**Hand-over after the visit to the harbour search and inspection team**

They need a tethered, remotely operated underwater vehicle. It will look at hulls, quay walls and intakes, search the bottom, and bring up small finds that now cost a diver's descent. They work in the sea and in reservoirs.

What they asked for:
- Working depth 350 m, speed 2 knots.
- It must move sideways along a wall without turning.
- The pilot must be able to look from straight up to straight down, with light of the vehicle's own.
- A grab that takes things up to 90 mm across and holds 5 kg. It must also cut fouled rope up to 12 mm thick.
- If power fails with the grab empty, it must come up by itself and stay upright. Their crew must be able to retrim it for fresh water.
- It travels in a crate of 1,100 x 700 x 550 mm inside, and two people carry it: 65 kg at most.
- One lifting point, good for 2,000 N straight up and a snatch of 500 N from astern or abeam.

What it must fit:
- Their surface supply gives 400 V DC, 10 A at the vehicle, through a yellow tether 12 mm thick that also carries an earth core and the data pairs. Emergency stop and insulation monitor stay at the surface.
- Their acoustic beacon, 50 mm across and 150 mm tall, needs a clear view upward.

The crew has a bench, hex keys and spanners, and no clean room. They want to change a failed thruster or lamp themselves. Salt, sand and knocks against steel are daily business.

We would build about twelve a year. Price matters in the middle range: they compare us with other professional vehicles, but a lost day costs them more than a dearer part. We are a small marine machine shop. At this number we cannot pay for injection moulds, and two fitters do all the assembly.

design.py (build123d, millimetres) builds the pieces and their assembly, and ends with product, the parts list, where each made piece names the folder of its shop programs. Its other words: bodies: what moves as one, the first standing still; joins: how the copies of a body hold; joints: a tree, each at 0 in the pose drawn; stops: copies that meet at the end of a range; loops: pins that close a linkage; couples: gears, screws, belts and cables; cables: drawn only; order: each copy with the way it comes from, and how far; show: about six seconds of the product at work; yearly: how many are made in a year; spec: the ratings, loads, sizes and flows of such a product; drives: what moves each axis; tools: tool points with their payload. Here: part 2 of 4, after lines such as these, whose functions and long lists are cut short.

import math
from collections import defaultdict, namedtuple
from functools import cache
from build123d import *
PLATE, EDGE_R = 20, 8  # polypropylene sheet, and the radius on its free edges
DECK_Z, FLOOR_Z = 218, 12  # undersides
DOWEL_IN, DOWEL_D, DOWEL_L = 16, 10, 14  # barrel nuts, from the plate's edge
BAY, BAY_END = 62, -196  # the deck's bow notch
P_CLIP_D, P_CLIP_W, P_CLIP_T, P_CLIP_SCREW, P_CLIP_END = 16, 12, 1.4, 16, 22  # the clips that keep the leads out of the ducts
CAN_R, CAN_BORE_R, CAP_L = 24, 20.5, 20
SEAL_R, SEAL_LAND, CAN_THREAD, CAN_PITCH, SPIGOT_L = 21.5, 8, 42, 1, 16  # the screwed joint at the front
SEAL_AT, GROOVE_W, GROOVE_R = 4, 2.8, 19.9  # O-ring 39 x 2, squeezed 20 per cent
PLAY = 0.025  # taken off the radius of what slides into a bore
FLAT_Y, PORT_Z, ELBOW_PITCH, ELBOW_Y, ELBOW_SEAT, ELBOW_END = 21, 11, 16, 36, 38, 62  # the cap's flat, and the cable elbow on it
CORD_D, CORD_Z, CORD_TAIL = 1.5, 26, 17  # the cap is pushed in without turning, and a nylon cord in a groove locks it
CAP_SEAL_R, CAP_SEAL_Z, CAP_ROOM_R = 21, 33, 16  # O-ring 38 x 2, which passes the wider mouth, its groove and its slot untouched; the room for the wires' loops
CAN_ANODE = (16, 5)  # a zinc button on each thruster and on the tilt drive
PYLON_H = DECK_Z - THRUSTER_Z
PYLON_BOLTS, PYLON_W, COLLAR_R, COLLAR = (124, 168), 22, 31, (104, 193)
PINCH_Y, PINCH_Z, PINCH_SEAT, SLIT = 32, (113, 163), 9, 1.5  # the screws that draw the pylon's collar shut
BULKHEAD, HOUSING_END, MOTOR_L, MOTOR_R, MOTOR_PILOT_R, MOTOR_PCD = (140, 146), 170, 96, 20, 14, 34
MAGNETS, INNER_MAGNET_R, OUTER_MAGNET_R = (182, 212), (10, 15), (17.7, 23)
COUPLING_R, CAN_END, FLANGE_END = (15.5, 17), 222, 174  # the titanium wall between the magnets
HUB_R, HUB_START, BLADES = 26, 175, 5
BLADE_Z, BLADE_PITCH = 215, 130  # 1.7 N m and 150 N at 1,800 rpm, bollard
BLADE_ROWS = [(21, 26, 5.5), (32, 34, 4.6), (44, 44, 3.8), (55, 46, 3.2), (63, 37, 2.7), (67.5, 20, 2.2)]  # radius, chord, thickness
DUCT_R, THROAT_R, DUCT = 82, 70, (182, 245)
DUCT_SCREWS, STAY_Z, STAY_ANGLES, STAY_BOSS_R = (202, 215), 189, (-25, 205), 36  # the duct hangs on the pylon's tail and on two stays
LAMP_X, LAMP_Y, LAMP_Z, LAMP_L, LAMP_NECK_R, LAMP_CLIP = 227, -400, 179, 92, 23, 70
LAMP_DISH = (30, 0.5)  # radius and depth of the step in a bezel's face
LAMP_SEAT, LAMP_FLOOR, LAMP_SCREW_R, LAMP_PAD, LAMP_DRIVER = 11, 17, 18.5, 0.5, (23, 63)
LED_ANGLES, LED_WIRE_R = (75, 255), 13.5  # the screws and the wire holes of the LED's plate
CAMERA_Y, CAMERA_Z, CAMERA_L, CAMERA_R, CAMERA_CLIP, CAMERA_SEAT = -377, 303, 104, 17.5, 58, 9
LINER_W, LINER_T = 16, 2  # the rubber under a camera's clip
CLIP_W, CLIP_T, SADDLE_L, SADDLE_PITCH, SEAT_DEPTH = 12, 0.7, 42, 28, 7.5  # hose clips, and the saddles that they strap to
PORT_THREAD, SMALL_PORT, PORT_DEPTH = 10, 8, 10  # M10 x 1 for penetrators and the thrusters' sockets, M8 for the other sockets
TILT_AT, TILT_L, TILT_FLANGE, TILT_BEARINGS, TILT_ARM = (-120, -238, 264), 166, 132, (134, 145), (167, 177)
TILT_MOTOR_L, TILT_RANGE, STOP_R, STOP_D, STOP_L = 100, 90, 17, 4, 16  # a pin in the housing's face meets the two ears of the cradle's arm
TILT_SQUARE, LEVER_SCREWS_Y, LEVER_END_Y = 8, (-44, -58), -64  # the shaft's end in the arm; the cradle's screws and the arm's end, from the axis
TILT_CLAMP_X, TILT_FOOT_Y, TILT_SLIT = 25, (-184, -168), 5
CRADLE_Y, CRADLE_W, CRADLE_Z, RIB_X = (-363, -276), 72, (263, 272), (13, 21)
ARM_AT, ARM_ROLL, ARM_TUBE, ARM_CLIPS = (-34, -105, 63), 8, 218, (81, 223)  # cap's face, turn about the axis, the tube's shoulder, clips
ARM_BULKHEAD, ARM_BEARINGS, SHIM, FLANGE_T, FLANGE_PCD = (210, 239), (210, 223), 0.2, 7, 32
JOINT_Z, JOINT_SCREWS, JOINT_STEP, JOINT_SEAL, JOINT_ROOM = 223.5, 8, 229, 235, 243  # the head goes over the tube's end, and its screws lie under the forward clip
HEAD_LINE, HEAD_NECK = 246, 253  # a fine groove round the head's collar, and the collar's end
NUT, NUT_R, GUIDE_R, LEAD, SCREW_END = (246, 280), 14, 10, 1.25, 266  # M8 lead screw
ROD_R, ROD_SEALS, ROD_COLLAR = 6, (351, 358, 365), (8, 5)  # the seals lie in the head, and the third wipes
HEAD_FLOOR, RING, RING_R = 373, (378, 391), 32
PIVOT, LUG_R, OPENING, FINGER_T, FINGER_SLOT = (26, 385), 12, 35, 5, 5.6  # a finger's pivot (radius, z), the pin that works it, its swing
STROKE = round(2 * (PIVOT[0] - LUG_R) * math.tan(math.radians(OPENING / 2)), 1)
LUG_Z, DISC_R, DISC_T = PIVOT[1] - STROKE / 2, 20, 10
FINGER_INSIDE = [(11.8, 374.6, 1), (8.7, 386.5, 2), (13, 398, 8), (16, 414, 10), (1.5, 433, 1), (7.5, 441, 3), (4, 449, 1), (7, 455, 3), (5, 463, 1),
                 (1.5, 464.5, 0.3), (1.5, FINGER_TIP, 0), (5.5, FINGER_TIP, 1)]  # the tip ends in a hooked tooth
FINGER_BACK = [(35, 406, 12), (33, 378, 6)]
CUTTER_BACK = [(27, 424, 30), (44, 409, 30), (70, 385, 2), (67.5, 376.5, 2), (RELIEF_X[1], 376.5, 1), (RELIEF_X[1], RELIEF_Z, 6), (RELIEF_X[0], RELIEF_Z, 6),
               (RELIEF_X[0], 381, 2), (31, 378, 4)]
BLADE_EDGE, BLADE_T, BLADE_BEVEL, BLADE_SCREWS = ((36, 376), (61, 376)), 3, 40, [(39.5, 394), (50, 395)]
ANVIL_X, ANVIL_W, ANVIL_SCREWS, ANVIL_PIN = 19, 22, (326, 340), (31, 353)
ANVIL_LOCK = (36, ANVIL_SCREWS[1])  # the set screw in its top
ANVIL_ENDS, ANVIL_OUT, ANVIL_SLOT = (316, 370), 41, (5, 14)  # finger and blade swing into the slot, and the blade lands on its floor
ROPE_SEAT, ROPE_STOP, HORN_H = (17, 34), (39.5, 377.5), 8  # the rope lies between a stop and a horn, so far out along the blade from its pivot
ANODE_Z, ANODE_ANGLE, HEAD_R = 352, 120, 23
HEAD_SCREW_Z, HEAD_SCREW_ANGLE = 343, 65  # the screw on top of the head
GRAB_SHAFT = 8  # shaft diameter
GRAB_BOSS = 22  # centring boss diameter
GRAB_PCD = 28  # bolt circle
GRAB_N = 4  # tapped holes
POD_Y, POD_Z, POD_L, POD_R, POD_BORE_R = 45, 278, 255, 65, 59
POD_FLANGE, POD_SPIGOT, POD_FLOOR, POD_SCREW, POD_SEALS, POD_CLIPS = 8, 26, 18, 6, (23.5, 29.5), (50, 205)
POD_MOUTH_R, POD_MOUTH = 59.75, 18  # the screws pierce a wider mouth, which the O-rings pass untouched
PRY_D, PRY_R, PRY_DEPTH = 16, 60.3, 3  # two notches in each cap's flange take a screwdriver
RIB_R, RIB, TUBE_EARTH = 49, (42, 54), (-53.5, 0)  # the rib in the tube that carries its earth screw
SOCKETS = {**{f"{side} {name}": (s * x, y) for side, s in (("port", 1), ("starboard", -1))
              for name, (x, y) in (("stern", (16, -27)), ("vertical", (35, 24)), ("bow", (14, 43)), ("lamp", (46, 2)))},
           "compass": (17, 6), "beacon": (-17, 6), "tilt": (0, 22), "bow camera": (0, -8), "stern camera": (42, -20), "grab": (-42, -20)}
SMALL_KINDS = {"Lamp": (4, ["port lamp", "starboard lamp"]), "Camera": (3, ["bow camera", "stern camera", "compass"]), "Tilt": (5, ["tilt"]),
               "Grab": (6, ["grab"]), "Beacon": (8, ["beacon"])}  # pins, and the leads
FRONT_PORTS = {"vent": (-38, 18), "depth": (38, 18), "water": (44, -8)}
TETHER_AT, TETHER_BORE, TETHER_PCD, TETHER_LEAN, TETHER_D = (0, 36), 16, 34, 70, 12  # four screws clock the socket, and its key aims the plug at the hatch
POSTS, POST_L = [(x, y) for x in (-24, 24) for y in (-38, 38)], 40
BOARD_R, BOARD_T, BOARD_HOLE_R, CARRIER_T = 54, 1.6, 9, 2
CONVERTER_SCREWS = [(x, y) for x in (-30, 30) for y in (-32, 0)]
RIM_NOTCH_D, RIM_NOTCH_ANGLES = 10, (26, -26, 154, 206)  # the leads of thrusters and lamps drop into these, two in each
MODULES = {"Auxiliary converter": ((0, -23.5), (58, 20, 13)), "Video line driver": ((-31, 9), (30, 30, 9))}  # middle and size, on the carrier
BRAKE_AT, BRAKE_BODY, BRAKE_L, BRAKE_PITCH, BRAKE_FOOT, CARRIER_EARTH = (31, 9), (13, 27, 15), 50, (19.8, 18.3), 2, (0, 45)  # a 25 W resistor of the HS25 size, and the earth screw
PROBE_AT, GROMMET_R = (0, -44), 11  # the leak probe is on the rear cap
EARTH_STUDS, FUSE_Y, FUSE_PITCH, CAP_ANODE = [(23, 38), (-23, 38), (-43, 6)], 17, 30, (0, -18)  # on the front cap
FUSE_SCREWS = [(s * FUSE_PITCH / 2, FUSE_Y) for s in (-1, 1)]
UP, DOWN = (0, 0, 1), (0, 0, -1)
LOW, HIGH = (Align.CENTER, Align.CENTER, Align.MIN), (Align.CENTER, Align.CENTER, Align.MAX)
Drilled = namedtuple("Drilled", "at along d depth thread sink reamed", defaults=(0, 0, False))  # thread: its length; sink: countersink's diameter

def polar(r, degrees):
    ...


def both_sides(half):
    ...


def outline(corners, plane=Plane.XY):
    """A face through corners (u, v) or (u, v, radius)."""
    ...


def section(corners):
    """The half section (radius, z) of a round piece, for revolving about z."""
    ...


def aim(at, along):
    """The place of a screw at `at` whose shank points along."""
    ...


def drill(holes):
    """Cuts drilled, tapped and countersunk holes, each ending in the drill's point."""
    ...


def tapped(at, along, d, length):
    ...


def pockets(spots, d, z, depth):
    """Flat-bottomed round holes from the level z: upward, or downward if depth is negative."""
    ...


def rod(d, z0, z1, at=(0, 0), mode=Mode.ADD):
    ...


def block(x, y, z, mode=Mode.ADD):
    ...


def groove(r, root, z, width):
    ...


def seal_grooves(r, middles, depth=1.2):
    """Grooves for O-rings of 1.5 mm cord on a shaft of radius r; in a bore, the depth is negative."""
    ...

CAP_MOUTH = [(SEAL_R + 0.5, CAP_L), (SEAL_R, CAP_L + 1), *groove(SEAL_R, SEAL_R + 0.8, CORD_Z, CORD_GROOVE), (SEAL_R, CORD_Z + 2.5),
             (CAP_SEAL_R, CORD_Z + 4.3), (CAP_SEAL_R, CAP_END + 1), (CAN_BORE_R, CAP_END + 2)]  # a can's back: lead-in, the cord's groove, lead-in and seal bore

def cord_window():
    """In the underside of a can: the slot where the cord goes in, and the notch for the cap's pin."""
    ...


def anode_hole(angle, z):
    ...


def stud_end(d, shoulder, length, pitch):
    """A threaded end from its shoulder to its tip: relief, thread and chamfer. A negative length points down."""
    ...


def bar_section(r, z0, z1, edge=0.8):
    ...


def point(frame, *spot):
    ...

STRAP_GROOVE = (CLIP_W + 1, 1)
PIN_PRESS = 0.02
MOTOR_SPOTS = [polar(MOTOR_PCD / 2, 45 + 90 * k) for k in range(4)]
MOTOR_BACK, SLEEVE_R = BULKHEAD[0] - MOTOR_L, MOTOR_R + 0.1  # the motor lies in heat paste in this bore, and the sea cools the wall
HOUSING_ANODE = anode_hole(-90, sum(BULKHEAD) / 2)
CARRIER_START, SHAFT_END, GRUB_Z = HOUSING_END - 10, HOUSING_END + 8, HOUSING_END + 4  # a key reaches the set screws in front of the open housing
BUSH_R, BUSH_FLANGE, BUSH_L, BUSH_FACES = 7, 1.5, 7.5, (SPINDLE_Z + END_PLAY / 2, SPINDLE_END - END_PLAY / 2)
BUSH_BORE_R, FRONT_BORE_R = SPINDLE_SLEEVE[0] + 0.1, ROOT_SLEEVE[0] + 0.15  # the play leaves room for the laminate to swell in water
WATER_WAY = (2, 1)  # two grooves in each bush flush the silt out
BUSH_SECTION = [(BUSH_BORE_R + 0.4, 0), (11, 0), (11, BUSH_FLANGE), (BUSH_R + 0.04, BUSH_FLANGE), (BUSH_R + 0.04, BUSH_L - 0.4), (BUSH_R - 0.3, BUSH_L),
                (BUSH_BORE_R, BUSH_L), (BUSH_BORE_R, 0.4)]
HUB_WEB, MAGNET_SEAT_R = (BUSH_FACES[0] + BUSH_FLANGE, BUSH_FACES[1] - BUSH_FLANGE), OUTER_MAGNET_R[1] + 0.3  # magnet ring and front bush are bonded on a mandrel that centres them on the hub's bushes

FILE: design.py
FRONT_BUSH_SECTION = [(FRONT_BORE_R + 0.5, HUB_START), (MAGNET_SEAT_R - 0.1, HUB_START), (MAGNET_SEAT_R - 0.1, MAGNETS[0]), (FRONT_BORE_R, MAGNETS[0]),
                      (FRONT_BORE_R, HUB_START + 0.5)]


def water_ways(bore_r, zs):
    with BuildSketch(Plane.XY.offset(zs[0]), mode=Mode.PRIVATE) as ways:
        SlotOverall(2 * (bore_r + WATER_WAY[1]), WATER_WAY[0])
    extrude(ways.sketch, zs[1] - zs[0], mode=Mode.SUBTRACT)


def make_hub_bush():
    """One in each end of the hub's web, running in water on a ceramic sleeve. Their flanges take the thrust ahead and astern, on ceramic washers."""
    with BuildPart() as bush:
        revolve(section(BUSH_SECTION))
        water_ways(BUSH_BORE_R, (0, BUSH_L))
    return bush.part


def make_front_bush():
    """In the hub's mouth, so that the magnet ring lies between two bearings: they wear 0.55 before it can touch the can."""
    with BuildPart() as bush:
        revolve(section(FRONT_BUSH_SECTION))
        water_ways(FRONT_BORE_R, (HUB_START, MAGNETS[0]))
    return bush.part


@cache
def make_right_propeller():
    web, end = HUB_WEB
    with BuildPart() as blade:
        for radius, chord, thick in BLADE_ROWS:
            with BuildSketch(Plane((radius, 0, BLADE_Z), x_dir=(0, 1, 0), z_dir=(1, 0, 0))):
                Ellipse(chord / 2, thick / 2, rotation=math.degrees(math.atan(BLADE_PITCH / (2 * math.pi * radius))))
        loft()
    with BuildPart() as propeller:
        revolve(section([(0, HUB_START), (HUB_R, HUB_START), (HUB_R, end - 8, 8), (14, end), (0, end)]))
        with PolarLocations(0, BLADES):
            add(blade.part)
        revolve(section([(0, HUB_START), (MAGNET_SEAT_R + 0.5, HUB_START), (MAGNET_SEAT_R, HUB_START + 0.5), (MAGNET_SEAT_R, MAGNETS[1]),
                         (COUPLING_R[1] + 1.5, MAGNETS[1]), (COUPLING_R[1] + 1.5, web),
                         (BUSH_R + 0.4, web), (BUSH_R, web + 0.4), (BUSH_R, end - 0.4), (BUSH_R + 0.4, end), (0, end)]), mode=Mode.SUBTRACT)
        drill([Drilled((*polar(HUB_R + 1, 360 / BLADES * (k + 0.5)), CAN_END), (*polar(-1, 360 / BLADES * (k + 0.5)), 0), 4, 10)
               for k in range(BLADES)])  # the turning hub throws water out of these, and draws it in through the bushes
    return propeller.part


def make_left_propeller():
    with BuildPart() as propeller:
        add(make_right_propeller())
        mirror(about=Plane.XZ, mode=Mode.REPLACE)
    return propeller.part


DUCT_SECTION = [(THROAT_R, DUCT[0], 4), (DUCT_R, DUCT[0], 3), (DUCT_R, 220), (THROAT_R + 5, DUCT[1], 1.5), (THROAT_R, DUCT[1], 1.5)]
STAY_WAYS = [(*polar(-1, angle), 0) for angle in STAY_ANGLES]
STAY_HEAD_R = DUCT_R - 1
DUCT_HOLES = [*[Drilled((0, DUCT_R, z), (0, -1, 0), 4, 15, 13.5) for z in DUCT_SCREWS],
              *[Drilled((*polar(DUCT_R, angle), STAY_Z), way, 3.4, 13, sink=8.7) for angle, way in zip(STAY_ANGLES, STAY_WAYS)]]


def make_duct():
    with BuildPart() as duct:
        revolve(section(DUCT_SECTION))
        drill(DUCT_HOLES)
    return duct.part


STAY_D, STAY_WALL, STAY_L = 5, 0.8, THROAT_R - STAY_BOSS_R - 2 * PLAY


def make_stay_tube():
    """The stay's screw clamps it between pylon and duct."""
    with BuildPart() as tube:
        rod(STAY_D, 0, STAY_L)
        rod(STAY_D - 2 * STAY_WALL, 0, STAY_L, mode=Mode.SUBTRACT)
    return tube.part


PYLON_NECK = [(12, 54, 106, 188), (24, 42, 105, 184), (36, 28, 104, 180), (48, PYLON_W + 0.6, 104, 179), (60, PYLON_W, 104, 179)]  # height, width, nose, tail
TAIL_SEAT = PYLON_H - 5


def make_pylon():
    with BuildPart() as pylon:
        for y, width, nose, tail in PYLON_NECK:
            with BuildSketch(Plane((0, y, (nose + tail) / 2), x_dir=(0, 0, 1), z_dir=(0, 1, 0))):
                SlotOverall(tail - nose, width)
        loft()
        extrude(pylon.faces().sort_by(Axis.Y)[-1], PYLON_H - PYLON_NECK[-1][0])
        with BuildSketch(Plane((0, PYLON_H, 193), x_dir=(0, 0, 1), z_dir=(0, 1, 0))):  # the tail that carries the duct
            SlotOverall(66, PYLON_W - 2)
        extrude(amount=-14)
        revolve(section([(CAN_R, COLLAR[0]), (COLLAR_R - 3, COLLAR[0], 2), (COLLAR_R, COLLAR[0] + 14, 30), (COLLAR_R, COLLAR[1], 1.5), (CAN_R, COLLAR[1])]))
        for angle, way in zip(STAY_ANGLES, STAY_WAYS):  # bosses for the stays
            with Locations(aim((*polar(STAY_BOSS_R, angle), STAY_Z), way)):
                Cylinder(3.8, 7, align=HIGH)
        rod(2 * CAN_R + 0.04, COLLAR[0] - 1, COLLAR[1] + 1, mode=Mode.SUBTRACT)
        rod(2 * HUB_R + 2, FLANGE_END - 1, COLLAR[1] + 1, mode=Mode.SUBTRACT)
        with Locations(aim(HOUSING_ANODE.at, HOUSING_ANODE.along)):  # the anode's window
            Cylinder(CAN_ANODE[0] / 2 + 1, 2 * (COLLAR_R - CAN_R) + 2, mode=Mode.SUBTRACT)
        with Locations((0, 0, COLLAR[0] - 1)):
            Cone(CAN_R + 1.8, CAN_R, 1.8, align=LOW, mode=Mode.SUBTRACT)
        revolve(section([(THROAT_R, DUCT[0] - 0.3), (DUCT_R, DUCT[0] - 0.3), (DUCT_R, DUCT[1]), (THROAT_R, DUCT[1])]), mode=Mode.SUBTRACT)
        block((-SLIT / 2, SLIT / 2), (0, 62), (COLLAR[0] - 1, COLLAR[1] + 1), Mode.SUBTRACT)
        for z in PINCH_Z:  # the screws that draw the collar shut, and pockets for their nuts
            with Locations(Location((0, PINCH_Y, z), (0, 90, 0))):
                Cylinder(2.25, 60, mode=Mode.SUBTRACT)
            with BuildSketch(Plane((PINCH_SEAT, PINCH_Y, z), z_dir=(1, 0, 0))):
                Circle(4.8)
            extrude(amount=20, mode=Mode.SUBTRACT)
            with BuildSketch(Plane((-PINCH_SEAT, PINCH_Y, z), x_dir=(0, 0, 1), z_dir=(-1, 0, 0))):
                RegularPolygon(3.7, 6, major_radius=False)
            extrude(amount=20, mode=Mode.SUBTRACT)
        for z in PYLON_BOLTS:
            with Locations(Location((0, PYLON_H - DOWEL_IN, z), (0, 90, 0))):
                Cylinder(DOWEL_D / 2 + 0.1, 40, mode=Mode.SUBTRACT)
        drill([Drilled((0, PYLON_H, z), (0, -1, 0), 6.6, 26) for z in PYLON_BOLTS])
        for z in DUCT_SCREWS:
            with Locations(aim((0, TAIL_SEAT, z), (0, -1, 0))):
                Cylinder(2.25, 24, mode=Mode.SUBTRACT)
                Cylinder(4, 10, align=LOW, mode=Mode.SUBTRACT)
        for angle, way in zip(STAY_ANGLES, STAY_WAYS):  # for the stays' inserts
            with Locations(aim((*polar(STAY_BOSS_R, angle), STAY_Z), way)):
                Cylinder(2, 7, align=HIGH, mode=Mode.SUBTRACT)
    return pylon.part


# ================================================================ lamps and cameras
def port_hole(at, along, depth, d=PORT_THREAD):
    return Drilled(at, along, d, depth, PORT_DEPTH + 1)


def window_nose(rim_r, thread_d, seat):
    """The front of a lamp or camera: the rim under the window, the step for its O-ring, the bezel's thread and relief."""
    r = thread_d / 2
    return [(rim_r, seat), (rim_r, seat + 1.6), (r - 0.7, seat + 1.6), (r, seat + 2.3), (r, seat + 9), (r - 0.8, seat + 9), (r - 0.8, seat + 11)]


def bezel_inside(opening_r, window_r, thread_d, seat, length):
    r = thread_d / 2
    return [(r + 0.5, length), (r + 0.5, seat + 9), (r, seat + 9), (r, seat + 3), (r + 0.2, seat + 3), (r + 0.2, seat + 1), (window_r + 0.2, seat + 1),
            (window_r + 0.2, 3), (opening_r, 3), (opening_r, 1), (opening_r + 1, 0)]


LAMP_THREAD, LAMP_GLASS_R, CAMERA_THREAD, CAMERA_GLASS_R = 62, 28, 35, 15.5
LAMP_RIBS = [(radius, z + dz) for z in (29, 37) for radius, dz in ((29.5, 0), (26.5, 0), (26.5, 3), (29.5, 3))]
LAMP_SECTION = [*window_nose(25, LAMP_THREAD, LAMP_SEAT), (29.5, LAMP_SEAT + 11), *LAMP_RIBS, (29.5, 48, 3), (LAMP_NECK_R, 48), (LAMP_NECK_R, LAMP_L - 2),
                (LAMP_NECK_R - 2, LAMP_L), (0, LAMP_L),
                (0, LAMP_L - 12), (11, LAMP_L - 12), (11, LAMP_DRIVER[1]), (13, LAMP_DRIVER[1]), (13, LAMP_DRIVER[0]), (15, LAMP_DRIVER[0] - 2), (15, LAMP_FLOOR),
                (22.5, LAMP_FLOOR), (22.5, LAMP_SEAT + 0.4), (22.9, LAMP_SEAT)]
LAMP_SPOTS = [polar(LAMP_SCREW_R, angle) for angle in LED_ANGLES]
LAMP_HOLES = [tapped((*spot, LAMP_FLOOR), UP, 3, 8) for spot in LAMP_SPOTS]
LAMP_PORT = [Drilled((0, 0, LAMP_L), DOWN, PORT_THREAD, 16, 14)]


def make_lamp_body():
    with BuildPart() as body:
        revolve(section(LAMP_SECTION))
        drill(LAMP_PORT + LAMP_HOLES)
    return body.part


LAMP_BEZEL_SECTION = [(35, 0, 3), (35, 25, 1.5), *bezel_inside(24, LAMP_GLASS_R, LAMP_THREAD, LAMP_SEAT, 25)[:-1], (24.5, LAMP_DISH[1]), LAMP_DISH,
                      (LAMP_DISH[0], 0)]


def make_lamp_bezel():
    with BuildPart() as bezel:
        revolve(section(LAMP_BEZEL_SECTION))
    return bezel.part


CAMERA_FLOOR = CAMERA_SEAT + 61
CAMERA_SECTION = [*window_nose(12.5, CAMERA_THREAD, CAMERA_SEAT), (CAMERA_R, CAMERA_SEAT + 11), (CAMERA_R, CAMERA_L - 12), (21, CAMERA_L - 12),
                  (21, CAMERA_L, 3), (0, CAMERA_L),
                  (0, CAMERA_L - 12), (9, CAMERA_L - 12), (9, CAMERA_FLOOR), (11, CAMERA_FLOOR), (11, CAMERA_SEAT + 0.3), (11.3, CAMERA_SEAT)]
CAMERA_PORT = [Drilled((0, 0, CAMERA_L), DOWN, PORT_THREAD, 16, 14)]


def make_camera_body():
    with BuildPart() as body:
        revolve(section(CAMERA_SECTION))
        drill(CAMERA_PORT)
    return body.part


CAMERA_BEZEL_SECTION = [(20.5, 0, 3), (20.5, 22, 1.5), *bezel_inside(13, CAMERA_GLASS_R, CAMERA_THREAD, CAMERA_SEAT, 22)]


def make_camera_bezel():
    with BuildPart() as bezel:
        revolve(section(CAMERA_BEZEL_SECTION))
    return bezel.part


WINDOW_SECTION = bar_section(CAMERA_GLASS_R, 3, CAMERA_SEAT, 0.3)


def make_camera_window():
    with BuildPart() as window:
        revolve(section(WINDOW_SECTION))
    return window.part


# ================================================================ camera tilt
# At 35 bar the sea pushes the shaft in with 400 N. A pair of angular contact bearings takes it to the motor's pilot, as in the grab.
JOURNAL_R, TILT_SHOULDER = 6, TILT_BEARINGS[1] + 6 + SHIM
TILT_SECTION = [(CAN_R - 0.4, CAP_L), (CAN_R, CAP_L + 0.4), (CAN_R, TILT_L - 1.5), (CAN_R - 1.5, TILT_L), (JOURNAL_R + 0.4, TILT_L),
                (JOURNAL_R + PLAY, TILT_L - 0.4), (JOURNAL_R + PLAY, TILT_SHOULDER + 1.8), (JOURNAL_R + 0.5, TILT_SHOULDER + 1),
                (9, TILT_SHOULDER + 1), (9, TILT_SHOULDER), (12, TILT_SHOULDER), (12, TILT_FLANGE + 0.3), (12.5, TILT_FLANGE), (CAN_BORE_R, TILT_FLANGE),
                *reversed(CAP_MOUTH)]
TILT_ANODE = anode_hole(0, TILT_FLANGE + 4)
TILT_HOLES = [*[tapped((*spot, TILT_FLANGE), UP, 3, 9) for spot in MOTOR_SPOTS], TILT_ANODE,
              Drilled((0, STOP_R, TILT_L), DOWN, STOP_D - PIN_PRESS, STOP_L / 2 + 1.2, reamed=True)]


def make_tilt_housing():
    with BuildPart() as housing:
        revolve(section(TILT_SECTION))
        cord_window()
        drill(TILT_HOLES)
    return housing.part


SOCKET_DEPTH, ABUTMENT_R = 15, 7.4


def driven_end(bearings, width, shaft_d, boss_r=0):
    """From the floor of the socket for the motor's shaft, out round the first journal and the collar between the bearings."""
    a, b, r, bore = *bearings, JOURNAL_R + 0.004, shaft_d / 2
    boss = [(ABUTMENT_R, a + width + 0.5), (boss_r, a + width + 0.5), (boss_r, b - 0.5), (ABUTMENT_R, b - 0.5)] * bool(boss_r)
    return [(0, a + SOCKET_DEPTH), (bore, a + SOCKET_DEPTH), (bore, a + 0.4), (bore + 0.4, a), (r - 0.4, a), (r, a + 0.4), (r, a + width),
            (ABUTMENT_R, a + width), *boss, (ABUTMENT_R, b), (r, b), (r, b + width)]


TILT_SEALS, TILT_FLAT = (TILT_L - 10, TILT_L - 4.5), TILT_SQUARE / 2 - 0.015
TILT_SHAFT_SECTION = [*driven_end(TILT_BEARINGS, 6, 6), (JOURNAL_R - 0.01, TILT_BEARINGS[1] + 7), *seal_grooves(JOURNAL_R - 0.01, TILT_SEALS),
                      (JOURNAL_R - 0.01, TILT_ARM[1] - 0.9), (JOURNAL_R - 0.6, TILT_ARM[1] - 0.3), (0, TILT_ARM[1] - 0.3)]
TILT_PIN_Z, LEVER_T = TILT_BEARINGS[1] - 2.5, TILT_ARM[1] - TILT_ARM[0]
TILT_SHAFT_TAP, TILT_PIN_HOLE = [tapped((0, 0, TILT_ARM[1] - 0.3), DOWN, 4, 10)], [Drilled((ABUTMENT_R, 0, TILT_PIN_Z), (-1, 0, 0), 2, 16)]


def make_tilt_shaft():
    with BuildPart() as shaft:
        revolve(section(TILT_SHAFT_SECTION))
        with Locations((0, 0, TILT_ARM[0])), PolarLocations(TILT_FLAT, 4):  # the square for the cradle's arm
            Box(JOURNAL_R, 2 * JOURNAL_R, LEVER_T, align=(Align.MIN, Align.CENTER, Align.MIN), mode=Mode.SUBTRACT)
        drill(TILT_SHAFT_TAP + TILT_PIN_HOLE)
    return shaft.part


FOOT_TOP, FOOT_END, LEG_BACK = DECK_Z - TILT_AT[2], TILT_FOOT_Y[1] + 10 - TILT_AT[1], BAY_END - TILT_AT[1]
CLAMP_OUTLINE = [(-31, 31, 30), (-31, -31, 30), (16, -31, 6), (16, FOOT_TOP - 16, 8), (FOOT_END, FOOT_TOP - 16, 3), (FOOT_END, FOOT_TOP, 1),
                 (LEG_BACK - 1, FOOT_TOP, 5.5), (LEG_BACK - 1, 14, 3), (27, 14, 5.5), (20, 31, 18)]
CLAMP_SCREW_X = 34
CLAMP_HOLES = [Drilled((CLAMP_SCREW_X, 14, PLATE / 2), (0, -1, 0), 5.5, 12), tapped((CLAMP_SCREW_X, -TILT_SLIT / 2, PLATE / 2), (0, -1, 0), 5, 16),
               *[Drilled((y - TILT_AT[1], FOOT_TOP, PLATE / 2), (0, -1, 0), 5, 19, 18) for y in TILT_FOOT_Y]]


def make_tilt_clamp():
    """Lies flat about the tilt axis: x aft, y up."""
    with BuildPart() as clamp:
        extrude(outline(CLAMP_OUTLINE), PLATE)
        Cylinder(CAN_R, PLATE, align=LOW, mode=Mode.SUBTRACT)
        block((0, 50), (-TILT_SLIT / 2, TILT_SLIT / 2), (0, PLATE), Mode.SUBTRACT)
        drill(CLAMP_HOLES)
    return clamp.part


LEVER_X, LEVER_TOP, LEVER_HUB_R = TILT_AT[0] + TILT_ARM[0], CRADLE_Z[0] - TILT_AT[2], 13
LEVER_EAR = [(-20, LEVER_HUB_R, 4), (-12, STOP_R + 4, 3), (-STOP_D / 2 - 0.05, STOP_R + 4, 1), (-STOP_D / 2 - 0.05, LEVER_HUB_R, 0), (LEVER_HUB_R, LEVER_HUB_R, 12)]
LEVER_OUTLINE = [(LEVER_END_Y, LEVER_TOP, 1), (LEVER_END_Y, -LEVER_HUB_R, 3), *[(y, -z, r) for y, z, r in LEVER_EAR], *reversed(LEVER_EAR[1:]), (-26, LEVER_TOP, 6)]
LEVER_TAPS = [Drilled((y, LEVER_TOP, LEVER_T / 2), (0, -1, 0), 4, LEVER_HUB_R + 3, LEVER_HUB_R + 1) for y in LEVER_SCREWS_Y]
CRADLE_SCREWS = [(LEVER_X + LEVER_T / 2, y) for y in LEVER_SCREWS_Y]


def make_cradle_arm():
    """Lies flat about the tilt axis: x aft, y up. Its broached square drives, and the shaft's screw clamps it to the shoulder, steel on steel."""
    with BuildPart() as arm:
        extrude(outline(LEVER_OUTLINE), LEVER_T)
        Box(TILT_SQUARE, TILT_SQUARE, LEVER_T, align=LOW, mode=Mode.SUBTRACT)
        drill(LEVER_TAPS)
    return arm.part


def make_cradle():
    """Stands as on the vehicle, about the point where the tilt axis crosses the centre line."""
    front, back = (y - TILT_AT[1] for y in CRADLE_Y)
    low, high = (z - TILT_AT[2] for z in CRADLE_Z)
    tab, camera_z, clip_y = LEVER_X + LEVER_T + 1, CAMERA_Z - TILT_AT[2], CAMERA_Y + CAMERA_CLIP - TILT_AT[1]
    half = CRADLE_W / 2
    with BuildPart() as cradle:
        extrude(outline([(-half + 8, front, 3), (half - 10, front, 3), (half, front + 14, 5), (half, LEVER_END_Y - 6, 5), (tab, LEVER_END_Y, 3), (tab, back, 3),
                         (-half + 8, back, 3), (-half, back - 12, 5), (-half, front + 12, 5)], Plane.XY.offset(low)), high - low)
        for x in (RIB_X[0], -RIB_X[1]):
            extrude(outline([(front + 1, high), (back - 10, high), (back - 10, high + 21, 4), (front + 1, high + 21, 20)], Plane.YZ.offset(x)),
                    RIB_X[1] - RIB_X[0])
            extrude(outline([(front + 7, high), (back - 14, high), (back - 14, high + 16, 2), (front + 7, high + 16, 15)],
                            Plane.YZ.offset(math.copysign(RIB_X[1], x))), 2, both=True, mode=Mode.SUBTRACT)  # the recess in its flank
            extrude(outline([(front + 1, low), (front + 7, low - 9, 3), (back - 10, low - 9, 3), (back - 4, low)], Plane.YZ.offset(x)), RIB_X[1] - RIB_X[0])
        with Locations(Location((0, CAMERA_Y - TILT_AT[1], camera_z), (-90, 0, 0))):  # the camera's seat, and room for its bezel
            Cylinder(CAMERA_R, CAMERA_L, align=LOW, mode=Mode.SUBTRACT)
            Cylinder(21.5, 23, align=LOW, mode=Mode.SUBTRACT)
        way = (clip_y - STRAP_GROOVE[0] / 2, clip_y + STRAP_GROOVE[0] / 2)
        block((-half, half), way, (low - 10, low), Mode.SUBTRACT)
        for s in (-1, 1):
            block(sorted((s * RIB_X[1], s * (RIB_X[1] + 2))), way, (low, high), Mode.SUBTRACT)
        pockets(CRADLE_SCREWS, 4.5, low, high - low)
    return cradle.part


# ================================================================ grab
ARM_SHOULDER, FLANGE_SPOTS = ARM_BEARINGS[1] + 6 + SHIM, [polar(FLANGE_PCD / 2, 90 * k) for k in range(4)]
ARM_SECTION = [(CAN_R - 0.4, CAP_L), (CAN_R, CAP_L + 0.4), (CAN_R, ARM_TUBE - 0.4), (CAN_R - 0.4, ARM_TUBE), (SEAL_R - PLAY, ARM_TUBE),
               (SEAL_R - PLAY, JOINT_STEP - 0.5), (CAP_SEAL_R - PLAY, JOINT_STEP), *groove(CAP_SEAL_R - PLAY, CAP_SEAL_R - 1.6, JOINT_SEAL, GROOVE_W),
               (CAP_SEAL_R - PLAY, ARM_BULKHEAD[1] - 0.5), (CAP_SEAL_R - 0.5, ARM_BULKHEAD[1]), (10, ARM_BULKHEAD[1]), (10, ARM_SHOULDER),
               (12, ARM_SHOULDER), (12, ARM_BULKHEAD[0] + 0.3), (12.5, ARM_BULKHEAD[0]), (CAN_BORE_R, ARM_BULKHEAD[0]), *reversed(CAP_MOUTH)]
# Eight screws on the wet side of the seal hold and clock the head. They bear 17 kN or 360 N m in shear, against 2.4 kN from the rod and 54 N m from the thrusters.
JOINT_ANGLES = [360 / JOINT_SCREWS * (k + 0.5) for k in range(JOINT_SCREWS)]
ARM_HOLES = [*[Drilled((*spot, ARM_BULKHEAD[1]), DOWN, 3.4, ARM_BULKHEAD[1] - ARM_BULKHEAD[0] + 0.5) for spot in FLANGE_SPOTS],
             *[Drilled((*polar(SEAL_R, angle), JOINT_Z), (*polar(-1, angle), 0), 3, 7.5, 6.7) for angle in JOINT_ANGLES]]  # blind, with a bottoming tap


def make_arm_tube():
    with BuildPart() as tube:
        revolve(section(ARM_SECTION))
        cord_window()
        drill(ARM_HOLES)
    return tube.part


GEAR_FACE, GEAR_SPOTS = ARM_BULKHEAD[0] - FLANGE_T, [polar(GRAB_PCD / 2, 45 + 90 * k) for k in range(GRAB_N)]
FLANGE_SECTION = [(GRAB_BOSS / 2 + 0.35, GEAR_FACE), (19.8, GEAR_FACE), (20.3, GEAR_FACE + 0.5), (20.3, ARM_BULKHEAD[0] - 0.5), (19.8, ARM_BULKHEAD[0]),
                  (10, ARM_BULKHEAD[0]), (10, GEAR_FACE + 3),
                  (GRAB_BOSS / 2 + 0.05, GEAR_FACE + 3), (GRAB_BOSS / 2 + 0.05, GEAR_FACE + 0.3)]
FLANGE_HOLES = [*[Drilled((*spot, ARM_BULKHEAD[0]), DOWN, 3.4, FLANGE_T + 1, sink=7.1) for spot in GEAR_SPOTS],
                *[Drilled((*spot, ARM_BULKHEAD[0]), DOWN, 3, FLANGE_T + 2, FLANGE_T + 1) for spot in FLANGE_SPOTS]]


def make_motor_flange():
    """Carries the grab's gear motor, and closes the seat of the lead screw's bearings."""
    with BuildPart() as flange:
        revolve(section(FLANGE_SECTION))
        drill(FLANGE_HOLES)
    return flange.part


SCREW_SHOULDER, SCREW_BOSS_R = ARM_BULKHEAD[1] + 1, 9
SCREW_SECTION = [*driven_end(ARM_BEARINGS, 6, GRAB_SHAFT, SCREW_BOSS_R), (JOURNAL_R - 0.1, ARM_BEARINGS[1] + 7), (JOURNAL_R - 0.1, SCREW_SHOULDER - 0.5),
                 (JOURNAL_R - 0.6, SCREW_SHOULDER), *stud_end(8, SCREW_SHOULDER, SCREW_END - SCREW_SHOULDER, LEAD), (0, SCREW_END)]
SCREW_GRUB = [Drilled((SCREW_BOSS_R, 0, ARM_BEARINGS[1] - 3.5), (-1, 0, 0), 4, 8.5, 7)]


def make_lead_screw():
    with BuildPart() as screw:
        revolve(section(SCREW_SECTION))
        drill(SCREW_GRUB)
    return screw.part


NUT_THREAD = [Drilled((0, 0, NUT[1]), DOWN, 8, NUT[1] - NUT[0] + 4, NUT[1] - NUT[0] + 2.5)]
NUT_GUIDE = [Drilled((0, GUIDE_R, NUT[1]), DOWN, 4.4, NUT[1] - NUT[0] + 1)]


def make_lead_nut():
    with BuildPart() as nut:
        revolve(section(bar_section(NUT_R, *NUT)))
        drill(NUT_THREAD + NUT_GUIDE)
    return nut.part


DISC = (LUG_Z - DISC_T / 2, LUG_Z + DISC_T / 2)
ROD_STUD, ROD_FIT, ROD_NECK, ROD_TIP = 11, ROD_R - 0.02, 8, DISC[1] + 12.5
COLLAR_Z, DRIVER_SLOT = DISC[0] - ROD_COLLAR[1], (2, 1.5)  # the slot is for a screwdriver
ROD_SECTION = [(0, NUT[1] - ROD_STUD), *reversed(stud_end(8, NUT[1], -ROD_STUD, LEAD)), (ROD_FIT - 0.7, NUT[1]), (ROD_FIT, NUT[1] + 2), (ROD_FIT, COLLAR_Z, 0.5),
               (ROD_COLLAR[0], COLLAR_Z), (ROD_COLLAR[0], DISC[0]), (ROD_NECK / 2 - 0.02, DISC[0]), (ROD_NECK / 2 - 0.02, DISC[1] - 2.5),
               *stud_end(ROD_NECK, DISC[1] - 2.5, ROD_TIP - DISC[1] + 2.5, LEAD), (0, ROD_TIP)]


def make_push_rod():
    """A cut loads one pin of the disc alone, with 15 N m. The nut clamps the disc to the collar, whose seat bears 17, and the plain shank sees 105 MPa."""
    with BuildPart() as push:
        revolve(section(ROD_SECTION))
        with Locations((0, 0, ROD_TIP)):
            Box(2 * ROD_NECK, *DRIVER_SLOT, align=HIGH, mode=Mode.SUBTRACT)
    return push.part


def cross_pins(radius, z, outside, d):
    """Three reamed holes, each square to a finger's plane, right through a round of radius `outside`."""
    half = math.sqrt(outside**2 - (radius - d / 2) ** 2) + 0.5
    return [Drilled(point(Rot(0, 0, 120 * k), radius, half, z), point(Rot(0, 0, 120 * k), 0, -1, 0), d, 2 * half + 1, reamed=True) for k in range(3)]


PIN_D, PIVOT_D = 3, 4
DISC_HOLES, DISC_SLOT_R = [Drilled((0, 0, DISC[0]), UP, ROD_NECK, DISC_T + 2, sink=ROD_NECK + 0.6, reamed=True), *cross_pins(LUG_R, LUG_Z, DISC_R, PIN_D)], 7.5


def disc_blank():
    with BuildSketch() as blank:
        Circle(DISC_R)
        with PolarLocations(DISC_R + DISC_SLOT_R, 3):
            RectangleRounded(2 * DISC_R, FINGER_SLOT, 1, mode=Mode.SUBTRACT)
    return blank.face()


def make_finger_disc():
    with BuildPart() as disc:
        extrude(disc_blank().moved(Pos(0, 0, DISC[0])), DISC_T)
        drill(DISC_HOLES)
    return disc.part

NUT_STOP = NUT[1] + STROKE + 0.5  # the nut can take up the play in the fork before it meets the head
COLLAR_ROOM = (ROD_COLLAR[0] + 0.5, COLLAR_Z - 0.6)
HEAD_SECTION = [(SEAL_R + 0.4, ARM_TUBE), (CAN_R - 0.4, ARM_TUBE), (CAN_R, ARM_TUBE + 0.4), *groove(CAN_R, CAN_R - 0.4, HEAD_LINE, 1.5), (CAN_R, HEAD_NECK),
                (21, HEAD_NECK + 3), (21, 336), (HEAD_R, 338), (HEAD_R, 366), (27, RING[0]), (RING_R, RING[0], 2), (RING_R, RING[1], 2),
                (22.5, RING[1]), (22, RING[1] - 0.5), (22, HEAD_FLOOR), (COLLAR_ROOM[0], HEAD_FLOOR), COLLAR_ROOM, (ROD_R + 0.4, COLLAR_ROOM[1]),
                (ROD_R, COLLAR_ROOM[1] - 0.4), *reversed(seal_grooves(ROD_R, ROD_SEALS, -1.2)), (ROD_R, NUT_STOP + 0.85),
                (ROD_R + 0.5, NUT_STOP), (15, NUT_STOP), (15, JOINT_ROOM + 0.5), (15.5, JOINT_ROOM), (CAP_SEAL_R, JOINT_ROOM), (CAP_SEAL_R, JOINT_STEP + 2.3),
                (SEAL_R, JOINT_STEP + 0.5), (SEAL_R, ARM_TUBE + 1)]
JOINT_HOLES = [Drilled((*polar(CAN_R, angle + ARM_ROLL), JOINT_Z), (*polar(-1, angle + ARM_ROLL), 0), 3.2, 4, sink=7.4) for angle in JOINT_ANGLES]
HEAD_SCREW = Drilled((*polar(HEAD_R, HEAD_SCREW_ANGLE), HEAD_SCREW_Z), (*polar(-1, HEAD_SCREW_ANGLE), 0), 3, 10.5, 9.5, sink=7.4)
HEAD_HOLES = [*cross_pins(*PIVOT, RING_R, PIVOT_D), Drilled((0, GUIDE_R, NUT_STOP), UP, 4 - PIN_PRESS, 12, reamed=True),
              *[tapped((ANVIL_X, 0, z), (-1, 0, 0), 4, 9.5) for z in ANVIL_SCREWS], HEAD_SCREW, *JOINT_HOLES,
              tapped((*polar(HEAD_R, ANODE_ANGLE), ANODE_Z), (*polar(-1, ANODE_ANGLE), 0), 4, 9.5)]
ANVIL_Z = (ANVIL_ENDS[0] - 0.2, ANVIL_ENDS[1] + 0.2)


def make_grab_head():
    with BuildPart() as head:
        revolve(section(HEAD_SECTION))
        with PolarLocations(RING_R, 3):
            with Locations((0, 0, HEAD_FLOOR)):
                Box(28, FINGER_SLOT, 20, align=LOW, mode=Mode.SUBTRACT)
        block((ANVIL_X, RING_R), (-RING_R, RING_R), ANVIL_Z, Mode.SUBTRACT)
        drill(HEAD_HOLES)
    return head.part


FORK_WAY = Vector(LUG_R - PIVOT[0], LUG_Z - PIVOT[1]).normalized()
FORK_W, FINGER_PIVOT = PIN_D + 0.3, [Drilled((*PIVOT, FINGER_T), DOWN, PIVOT_D + 0.05, FINGER_T + 2, reamed=True)]


def finger_blank(back):
    """A finger lies flat: x away from the arm's axis, y along it. Its fork takes the disc's pin."""
    with BuildSketch() as blank:
        add(outline(FINGER_INSIDE + back))
        with Locations(Vector(LUG_R, LUG_Z) + FORK_WAY * 4):
            SlotCenterToCenter(10.4, FORK_W, rotation=math.degrees(math.atan2(FORK_WAY.Y, FORK_WAY.X)), mode=Mode.SUBTRACT)
    return blank.face()


def make_finger():
    with BuildPart() as finger:
        extrude(finger_blank(FINGER_BACK), FINGER_T)
        drill(FINGER_PIVOT)
    return finger.part


CUTTER_TAPS = [Drilled((*spot, FINGER_T), DOWN, 3, FINGER_T + 2, FINGER_T + 1) for spot in BLADE_SCREWS]


def make_cutter_finger():
    with BuildPart() as finger:
        extrude(finger_blank(CUTTER_BACK), FINGER_T)
        drill(FINGER_PIVOT + CUTTER_TAPS)
    return finger.part


BLADE_OUTLINE = [*BLADE_EDGE, (BLADE_EDGE[1][0], 392, 6), (50, 402, 8), (34.5, 399, 4)]
BLADE_HOLES = [Drilled((*spot, 0), UP, 3.4, BLADE_T + 1, sink=6.8) for spot in BLADE_SCREWS]


def make_cutter_blade():
    """Its edge stands 14 proud of the finger over the whole seat, and presses on the rope with 770 N at the current limit, or 560 N at 350 m."""
    edge = Vector(BLADE_EDGE[1]) - Vector(BLADE_EDGE[0])
    with BuildPart() as blade:
        extrude(outline(BLADE_OUTLINE), BLADE_T)
        split(bisect_by=Plane((*BLADE_EDGE[0], 0), z_dir=Vector(UP).rotate(Axis((0, 0, 0), edge), BLADE_BEVEL)), keep=Keep.BOTTOM)
        drill(BLADE_HOLES)
    return blade.part


LANDING = Plane(PIVOT, x_dir=polar(1, -OPENING), z_dir=polar(1, 90 - OPENING)).offset(BLADE_EDGE[0][1] - PIVOT[1])  # where the edge lies when the fingers are wide open


def landing(out, above):
    spot = LANDING.from_local_coords((out, 0, above))
    return spot.X, spot.Y


ANVIL_OUTLINE = [(ANVIL_X, ANVIL_ENDS[0], 0), (ANVIL_OUT - 4, ANVIL_ENDS[0], 2), (ANVIL_OUT, ANVIL_ENDS[0] + 4, 2), (ANVIL_OUT, ANVIL_SCREWS[1] + 8, 6),
                 (*landing(ROPE_SEAT[1] + 3, -1), 2), (*landing(ROPE_SEAT[1] + 3, HORN_H), 1), (*landing(ROPE_SEAT[1], HORN_H), 1),
                 (*landing(ROPE_SEAT[1], 1), 3), (*landing(ROPE_SEAT[0], 1), 3), (*ROPE_STOP, 0.5), (ROPE_STOP[0] - 11, ROPE_STOP[1], 1),
                 (ROPE_STOP[0] - 11, ANVIL_ENDS[1], 3), (ANVIL_X, ANVIL_ENDS[1], 0)]
ANVIL_HOLES = [*[Drilled((ANVIL_OUT, z, ANVIL_W / 2), (-1, 0, 0), 4.5, 23, sink=9.4) for z in ANVIL_SCREWS], tapped((*ANVIL_PIN, 0), UP, 6, 13),
               tapped((*ANVIL_LOCK, 0), UP, 3, 10.5)]


def make_anvil():
    """Lies flat like a finger. Its two cheeks hold the rope under the edge, which passes 1 below them."""
    with BuildPart() as anvil:
        extrude(outline(ANVIL_OUTLINE), ANVIL_W)
        extrude(outline([landing(0, 0), landing(50, 0), landing(50, 30), landing(0, 30)], Plane.XY.offset(ANVIL_SLOT[0])), ANVIL_SLOT[1] - ANVIL_SLOT[0],
                mode=Mode.SUBTRACT)
        drill(ANVIL_HOLES)
    return anvil.part


GUIDE_H = 15
GUIDE_SECTION = [(0, -11), *reversed(stud_end(6, 0, -11, 1)), (5.5, 0), (5.5, GUIDE_H - 0.8), (4.7, GUIDE_H), (0, GUIDE_H)]


def make_rope_guide():
    with BuildPart() as guide:
        revolve(section(GUIDE_SECTION))
        with Locations((0, 0, GUIDE_H)):
            Box(12, *DRIVER_SLOT, align=HIGH, mode=Mode.SUBTRACT)
    return guide.part


# ================================================================ electronics housing
POD_END = POD_FLANGE + POD_SPIGOT
POD_WAYS = [(*polar(-1, 45 + 90 * k), 0) for k in range(4)]
TUBE_END = [(POD_BORE_R, POD_MOUTH + 2.5), (POD_MOUTH_R, POD_MOUTH), (POD_MOUTH_R, POD_FLANGE + 0.5), (POD_MOUTH_R + 0.5, POD_FLANGE),
            (POD_R - 0.5, POD_FLANGE), (POD_R, POD_FLANGE + 0.5)]  # an end of the tube: lead-in, mouth and face
POD_TUBE_SECTION = [*TUBE_END, *[(r, POD_L - z) for r, z in reversed(TUBE_END)], (POD_BORE_R, POD_L - POD_END - 2), (POD_BORE_R - 1, POD_L - POD_END - 3),
                    (POD_BORE_R - 1, RIB[1]), (RIB_R, RIB[1]), (RIB_R, RIB[0]), (POD_BORE_R, RIB[0])]
POD_TUBE_HOLES = [Drilled((-POD_R * way[0], -POD_R * way[1], z), way, 4.5, 7) for z in (POD_FLANGE + POD_SCREW, POD_L - POD_FLANGE - POD_SCREW)
                  for way in POD_WAYS]
TUBE_EARTH_HOLE = tapped((*TUBE_EARTH, RIB[0]), UP, 4, 8)


def make_housing_tube():
    with BuildPart() as tube:
        revolve(section(POD_TUBE_SECTION))
        drill([*POD_TUBE_HOLES, TUBE_EARTH_HOLE])
    return tube.part


POD_LAND_R, POD_STEP_R = POD_BORE_R - 0.04, POD_MOUTH_R - 0.05
POD_CAP_SECTION = [(0, 0), (POD_R - 1.5, 0), (POD_R, 1.5), (POD_R, POD_FLANGE), (POD_STEP_R, POD_FLANGE), (POD_STEP_R, POD_MOUTH - 0.8),
                   (POD_LAND_R, POD_MOUTH), *[corner for z in POD_SEALS for corner in groove(POD_LAND_R, POD_BORE_R - 1.6, z, GROOVE_W)],
                   (POD_LAND_R, POD_END - 1), (POD_LAND_R - 1, POD_END), (52, POD_END), (52, POD_FLOOR), (0, POD_FLOOR)]  # O-rings 114 x 2, squeezed 20 per cent
POD_CAP_TAPS = [tapped((-POD_STEP_R * way[0], -POD_STEP_R * way[1], POD_FLANGE + POD_SCREW), way, 4, 8) for way in POD_WAYS]
PRY_SPOTS = [(s * (PRY_R + PRY_D / 2), 0) for s in (1, -1)]
TETHER_SCREWS = [(TETHER_AT[0] + x, TETHER_AT[1] + y) for x, y in (polar(TETHER_PCD / 2, TETHER_LEAN + 45 + 90 * k) for k in range(4))]
FRONT_CAP_HOLES = [*[port_hole((*spot, 0), UP, POD_FLOOR + 1) for spot in FRONT_PORTS.values()],
                   Drilled((*TETHER_AT, 0), UP, TETHER_BORE, POD_FLOOR + 2, sink=TETHER_BORE + 1.5, reamed=True),
                   *[tapped((*spot, 0), UP, 4, 7.5) for spot in TETHER_SCREWS],
                   *[tapped((*spot, POD_FLOOR), DOWN, 4, 8) for spot in CONVERTER_SCREWS + EARTH_STUDS],
                   *[tapped((*spot, POD_FLOOR), DOWN, 3, 8) for spot in FUSE_SCREWS], tapped((*CAP_ANODE, 0), UP, 5, 9.5)]
SMALL_SOCKETS = [name for _, names in SMALL_KINDS.values() for name in names]
REAR_CAP_HOLES = [*[port_hole((*spot, 0), UP, POD_FLOOR + 1, SMALL_PORT if name in SMALL_SOCKETS else PORT_THREAD) for name, spot in SOCKETS.items()],
                  *[tapped((*spot, POD_FLOOR), DOWN, 4, 9.5) for spot in POSTS]]


def housing_cap(holes):
    with BuildPart() as cap:
        revolve(section(POD_CAP_SECTION))
        pockets(PRY_SPOTS, PRY_D, POD_FLANGE, -PRY_DEPTH)
        drill(POD_CAP_TAPS + holes)
    return cap.part


def make_front_cap():
    return housing_cap(FRONT_CAP_HOLES)


def make_rear_cap():
    return housing_cap(REAR_CAP_HOLES)


RIM_NOTCHES = [polar(BOARD_R, angle) for angle in RIM_NOTCH_ANGLES]


def board_blank():
    with BuildSketch() as blank:
        Circle(BOARD_R)
        with Locations(*RIM_NOTCHES):
            Circle(RIM_NOTCH_D / 2, mode=Mode.SUBTRACT)
    return blank.face()


def round_board(thick, hole_r=BOARD_HOLE_R):
    extrude(board_blank(), thick)
    pockets([(0, 0)], 2 * hole_r, 0, thick)
    pockets(POSTS, 4.3, 0, thick)


def node_angle(side, angle):
    return angle if side > 0 else 180 - angle


def make_fuse_board():
    with BuildPart() as board:
        round_board(BOARD_T)
    return board.part


def make_control_board():
    with BuildPart() as board:
        round_board(BOARD_T)
    return board.part


def module_screws(name):
    (x, y), (length, _, _) = MODULES[name]
    return [(x + s * (length / 2 - 4), y) for s in (-1, 1)]


MODULE_SCREWS = [spot for name in MODULES for spot in module_screws(name)]
BRAKE_SCREWS = [(BRAKE_AT[0] + s * BRAKE_PITCH[0] / 2, BRAKE_AT[1] - s * BRAKE_PITCH[1] / 2) for s in (1, -1)]


def make_carrier():
    with BuildPart() as carrier:
        round_board(CARRIER_T, GROMMET_R)
        pockets(MODULE_SCREWS + BRAKE_SCREWS, 3.4, 0, CARRIER_T)
        pockets([CARRIER_EARTH], 4.3, 0, CARRIER_T)
    return carrier.part


# ================================================================ bought parts
SCREW_HEADS = {"ISO4762": {3: (5.5, 3, 2.5), 4: (7, 4, 3), 5: (8.5, 5, 4), 6: (10, 6, 5)}, "ISO7380": {3: (5.7, 1.65, 2), 4: (7.6, 2.2, 2.5)},
               "ISO10642": {3: (6.72, 1.86, 2), 4: (8.96, 2.48, 2.5), 5: (11.2, 3.1, 3), 8: (17.92, 4.96, 5)}, "ISO4026": {3: (3, 0, 1.5), 4: (4, 0, 2)}}  # head's diameter and height, key
WASHERS = {4: (4.3, 9, 0.8), 5: (5.3, 10, 1), 6: (6.4, 12, 1.6), 10: (10.5, 20, 2)}  # bore, outside, thickness
NUTS = {"ISO4032": {10: (16, 8.4, 0)}, "ISO10511": {3: (5.5, 2.4, 1.6), 4: (7, 3.2, 1.8), 5: (8, 4.7, 1.5), 6: (10, 5.2, 1.8), 8: (13, 6.8, 2.4), 10: (16, 8.4, 3)}}  # across flats, height, locking collar


def make_fastener(name):
    """A screw or nut by its standard's name, such as ISO4762 M6x35."""
    norm, size = name.split(" M")
    d, *length = map(int, size.split("x"))
    with BuildPart() as part:
        if norm in NUTS:
            flats, high, collar = NUTS[norm][d]
            with BuildSketch():
                RegularPolygon(flats / 2, 6, major_radius=False)
            extrude(amount=high)
            if collar:
                rod(0.94 * flats, high, high + collar)
            rod(d, 0, 2 * high, mode=Mode.SUBTRACT)
        else:
            across, high, key = SCREW_HEADS[norm][d]
            r, rim = d / 2, across / 2
            head, top = {"ISO4762": ([(r, 0), (rim, 0), (rim, 0.9 * high), (rim - 0.1 * high, high)], high),
                         "ISO7380": ([(r, 0), (rim, 0), (rim, 0.15 * high), (0.75 * rim, 0.7 * high), (0.4 * rim, high)], high),
                         "ISO10642": ([(r, -high), (rim, 0)], 0), "ISO4026": ([(r, 0)], 0)}[norm]
            revolve(section([(0, -length[0]), (0.8 * r, -length[0]), (r, 0.1 * d - length[0]), *head, (0, top)]))
            with BuildSketch(Plane.XY.offset(top)):
                RegularPolygon(key / 2, 6, major_radius=False)
            extrude(amount=-0.45 * d, mode=Mode.SUBTRACT)
    return part.part


def make_ring(inside, outside, z0, z1):
    """Washers, magnet rings, inserts and glass."""
    with BuildPart() as ring:
        rod(outside, z0, z1)
        if inside:
            rod(inside, z0, z1, mode=Mode.SUBTRACT)
    return ring.part


def make_bearing_ring(size, inner):
    bore, split, outside, width = BEARINGS[size]
    with BuildPart() as ring:
        gap, radii = (0, (bore / 2, split / 2)) if inner else (0.05, (outside / 2, split / 2 + 0.05))
        race = [(radii[1], width), (radii[1], width / 2 + 0.8 + gap), (radii[1] + 0.8, width / 2 + 0.6 + gap), (radii[1] + 0.8, width / 2 - 0.6 - gap),
                (radii[1], width / 2 - 0.8 - gap), (radii[1], 0)]
        edge = 0.3 if inner else -0.3
        revolve(section([(radii[0] + edge, 0), (radii[0], 0.3), (radii[0], width - 0.3), (radii[0] + edge, width), *race]))
    return ring.part


def make_o_ring(bore, cord, stretch):
    """As it lies, stretched a little onto its groove."""
    with BuildPart() as ring:
        Torus((bore + stretch + cord) / 2, cord / 2)
    return ring.part


def make_dowel_pin(d, length):
    with BuildPart() as pin:
        rod(d, 0, length)
        chamfer(pin.edges().filter_by(GeomType.CIRCLE), d / 10)
    return pin.part


def make_grooved_pin(d, length):
    r = d / 2
    with BuildPart() as pin:
        revolve(section([(0, 0), (0.8 * r, 0), (r, 0.2 * r), (r, length / 2), (r + 0.04, length - 0.2 * r), (0.8 * r, length), (0, length)]))
    return pin.part


def make_spring_pin():
    with BuildPart() as pin:
        add(make_ring(1.2, 2, -16, 0))
        block((-0.15, 0.15), (-2, 0), (-16, 0), Mode.SUBTRACT)
    return pin.part


def make_cap_cord():
    """Lies round the cap's spigot, with its tail out of the slot."""
    with BuildPart() as cord:
        with BuildLine(Plane.XY.offset(CORD_Z)) as way:
            Line((-CORD_TAIL, -SEAL_R), (0, -SEAL_R))
            CenterArc((0, 0), SEAL_R, -90, 335)
        with BuildSketch(Plane((-CORD_TAIL, -SEAL_R, CORD_Z), z_dir=(1, 0, 0))):
            Circle(CORD_D / 2)
        sweep(path=way.line)
    return cord.part


def make_clip_liner():
    with BuildPart() as liner:
        revolve(section([(CAMERA_R + dr, s * LINER_W / 2) for dr, s in ((0, -1), (LINER_T, -1), (LINER_T, 1), (0, 1))]), Axis.Z, 180)
    return liner.part


def make_p_clip():
    """Stands on z = 0 round leads that run along y; its screw is at +x."""
    r = P_CLIP_D / 2 + P_CLIP_T
    with BuildPart() as clip:
        with BuildSketch(Plane.XZ):
            with Locations((0, r)):
                Circle(r)
            Rectangle(P_CLIP_END, 2 * P_CLIP_T, align=Align.MIN)
            with Locations((0, r)):
                Circle(P_CLIP_D / 2, mode=Mode.SUBTRACT)
        extrude(amount=P_CLIP_W / 2, both=True)
        fillet(clip.edges().filter_by(Axis.Z).group_by(Axis.X)[-1], 0.4 * P_CLIP_W)
        pockets([(P_CLIP_SCREW, 0)], 5.3, 0, 2 * P_CLIP_T)
    return clip.part


def make_barrel_nut():
    """The thread runs along x through the origin; the slot is on top."""
    with BuildPart() as barrel:
        Cylinder(DOWEL_D / 2, DOWEL_L)
        chamfer(barrel.edges().filter_by(GeomType.CIRCLE), 0.5)
        Cylinder(3, 2 * DOWEL_D, rotation=(0, 90, 0), mode=Mode.SUBTRACT)
        with Locations((0, 0, DOWEL_L / 2)):
            Box(2 * DOWEL_D, 1.5, 3, mode=Mode.SUBTRACT)
    return barrel.part


def make_hose_clip(r, half_width, drop, side=0, turn=0):
    """A worm-drive clip about z, round a body of radius r and a bar whose back lies at y = -drop. side: how far it runs up the bar; turn: where its screw sits, from the x axis."""
    x, y = polar(r, math.degrees(math.atan2(side - drop, half_width) + math.acos(r / math.hypot(half_width, side - drop))))
    with BuildPart() as clip:
        with BuildSketch(Plane.XY.offset(-CLIP_W / 2)) as room:
            with BuildLine():
                Polyline(both_sides([(-x, y), *[(-half_width, side - drop)] * (side > 0), (-half_width, -drop)]))
                ThreePointArc((x, y), (0, r), (-x, y))
            make_face()
        extrude(offset(room.sketch, CLIP_T, mode=Mode.PRIVATE), CLIP_W, dir=UP)
        with Locations(Rot(0, 0, turn) * Location((r + 4.5, 0, 0), (-90, 0, 0))):
            Cylinder(4.4, 16)
            with Locations((0, 0, 8)):
                Cylinder(3.5, 8, align=LOW)
        extrude(room.sketch, CLIP_W, dir=UP, mode=Mode.SUBTRACT)
    return clip.part


ELBOW_GROOVE = 1.2


def make_cable_elbow():
    """The moulded end of a lead, screwed over the port of an end cap."""
    with BuildPart() as elbow:
        extrude(outline(both_sides([(11.5, FLAT_Y, 0), (11.5, ELBOW_SEAT + 2, 3), (3, 47, 4)]), Plane.XY.offset(3)), CAP_L - 3.5)
        for s in (-1, 1):  # scallops for the screws' heads
            with BuildSketch(Plane((s * (ELBOW_PITCH / 2 + 3), ELBOW_SEAT, PORT_Z), x_dir=(1, 0, 0), z_dir=(0, 1, 0))):
                SlotCenterToCenter(6, 7)
            extrude(amount=10, mode=Mode.SUBTRACT)
        revolve(section([(0, CAP_L - 1), (8.5, CAP_L - 1), (8.5, ELBOW_END - 3), (5, ELBOW_END), (0, ELBOW_END)]).moved(Pos(0, ELBOW_Y)),
                Axis((0, ELBOW_Y, 0), UP))
        drill([Drilled((s * ELBOW_PITCH / 2, ELBOW_SEAT, PORT_Z), (0, -1, 0), 3.2, 18) for s in (-1, 1)] + [Drilled((0, FLAT_Y, PORT_Z), (0, 1, 0), 6, 12)])
        with BuildSketch(Plane((0, FLAT_Y, PORT_Z), z_dir=(0, 1, 0))):  # the groove of its O-ring
            Circle(5.7)
            Circle(3.75, mode=Mode.SUBTRACT)
        extrude(amount=ELBOW_GROOVE, mode=Mode.SUBTRACT)
    return elbow.part


DRIVER_Z, DRIVER_SPOTS = MOTOR_BACK - 6, [(-11, 0), (11, 0)]


def make_thruster_motor():
    with BuildPart() as motor:
        revolve(section([(0, MOTOR_BACK), (MOTOR_R - 1, MOTOR_BACK), (MOTOR_R, MOTOR_BACK + 1), (MOTOR_R, BULKHEAD[0] - 33), (MOTOR_R - 1, BULKHEAD[0] - 33),
                         (MOTOR_R - 1, BULKHEAD[0] - 30), (MOTOR_R, BULKHEAD[0] - 30), (MOTOR_R, BULKHEAD[0]),
                         (MOTOR_PILOT_R - 0.02, BULKHEAD[0]), (MOTOR_PILOT_R - 0.02, BULKHEAD[0] + 3), (4.05, BULKHEAD[0] + 3), (4.05, BULKHEAD[0] - 16),
                         (0, BULKHEAD[0] - 16)]))
        pockets(MOTOR_SPOTS, 3, BULKHEAD[0], -8)
        pockets(DRIVER_SPOTS, 3, MOTOR_BACK, 8)
    return motor.part


def make_thruster_motor_shaft():
    with BuildPart() as shaft:
        rod(7.98, BULKHEAD[0] - 16, SHAFT_END)
        for flat in (((3, 5), (-4, 4)), ((-4, 4), (3, 5))):  # for the set screws
            block(*flat, (GRUB_Z - 4, SHAFT_END), Mode.SUBTRACT)
    return shaft.part


def make_motor_driver():
    with BuildPart() as driver:
        rod(32, DRIVER_Z - BOARD_T, DRIVER_Z)
        for spot in DRIVER_SPOTS:
            rod(6, DRIVER_Z, MOTOR_BACK, spot)
        block((-6, 6), (-12, 12), (DRIVER_Z, MOTOR_BACK))  # power stage, whose heat spreader bears on the motor's end
        block((-6, 6), (-4, 4), (DRIVER_Z - 7, DRIVER_Z - BOARD_T))  # keyed plug
        rod(8, DRIVER_Z - 11, DRIVER_Z - BOARD_T, (0, -10))
        pockets(DRIVER_SPOTS, 3.2, MOTOR_BACK, -10)
    return driver.part
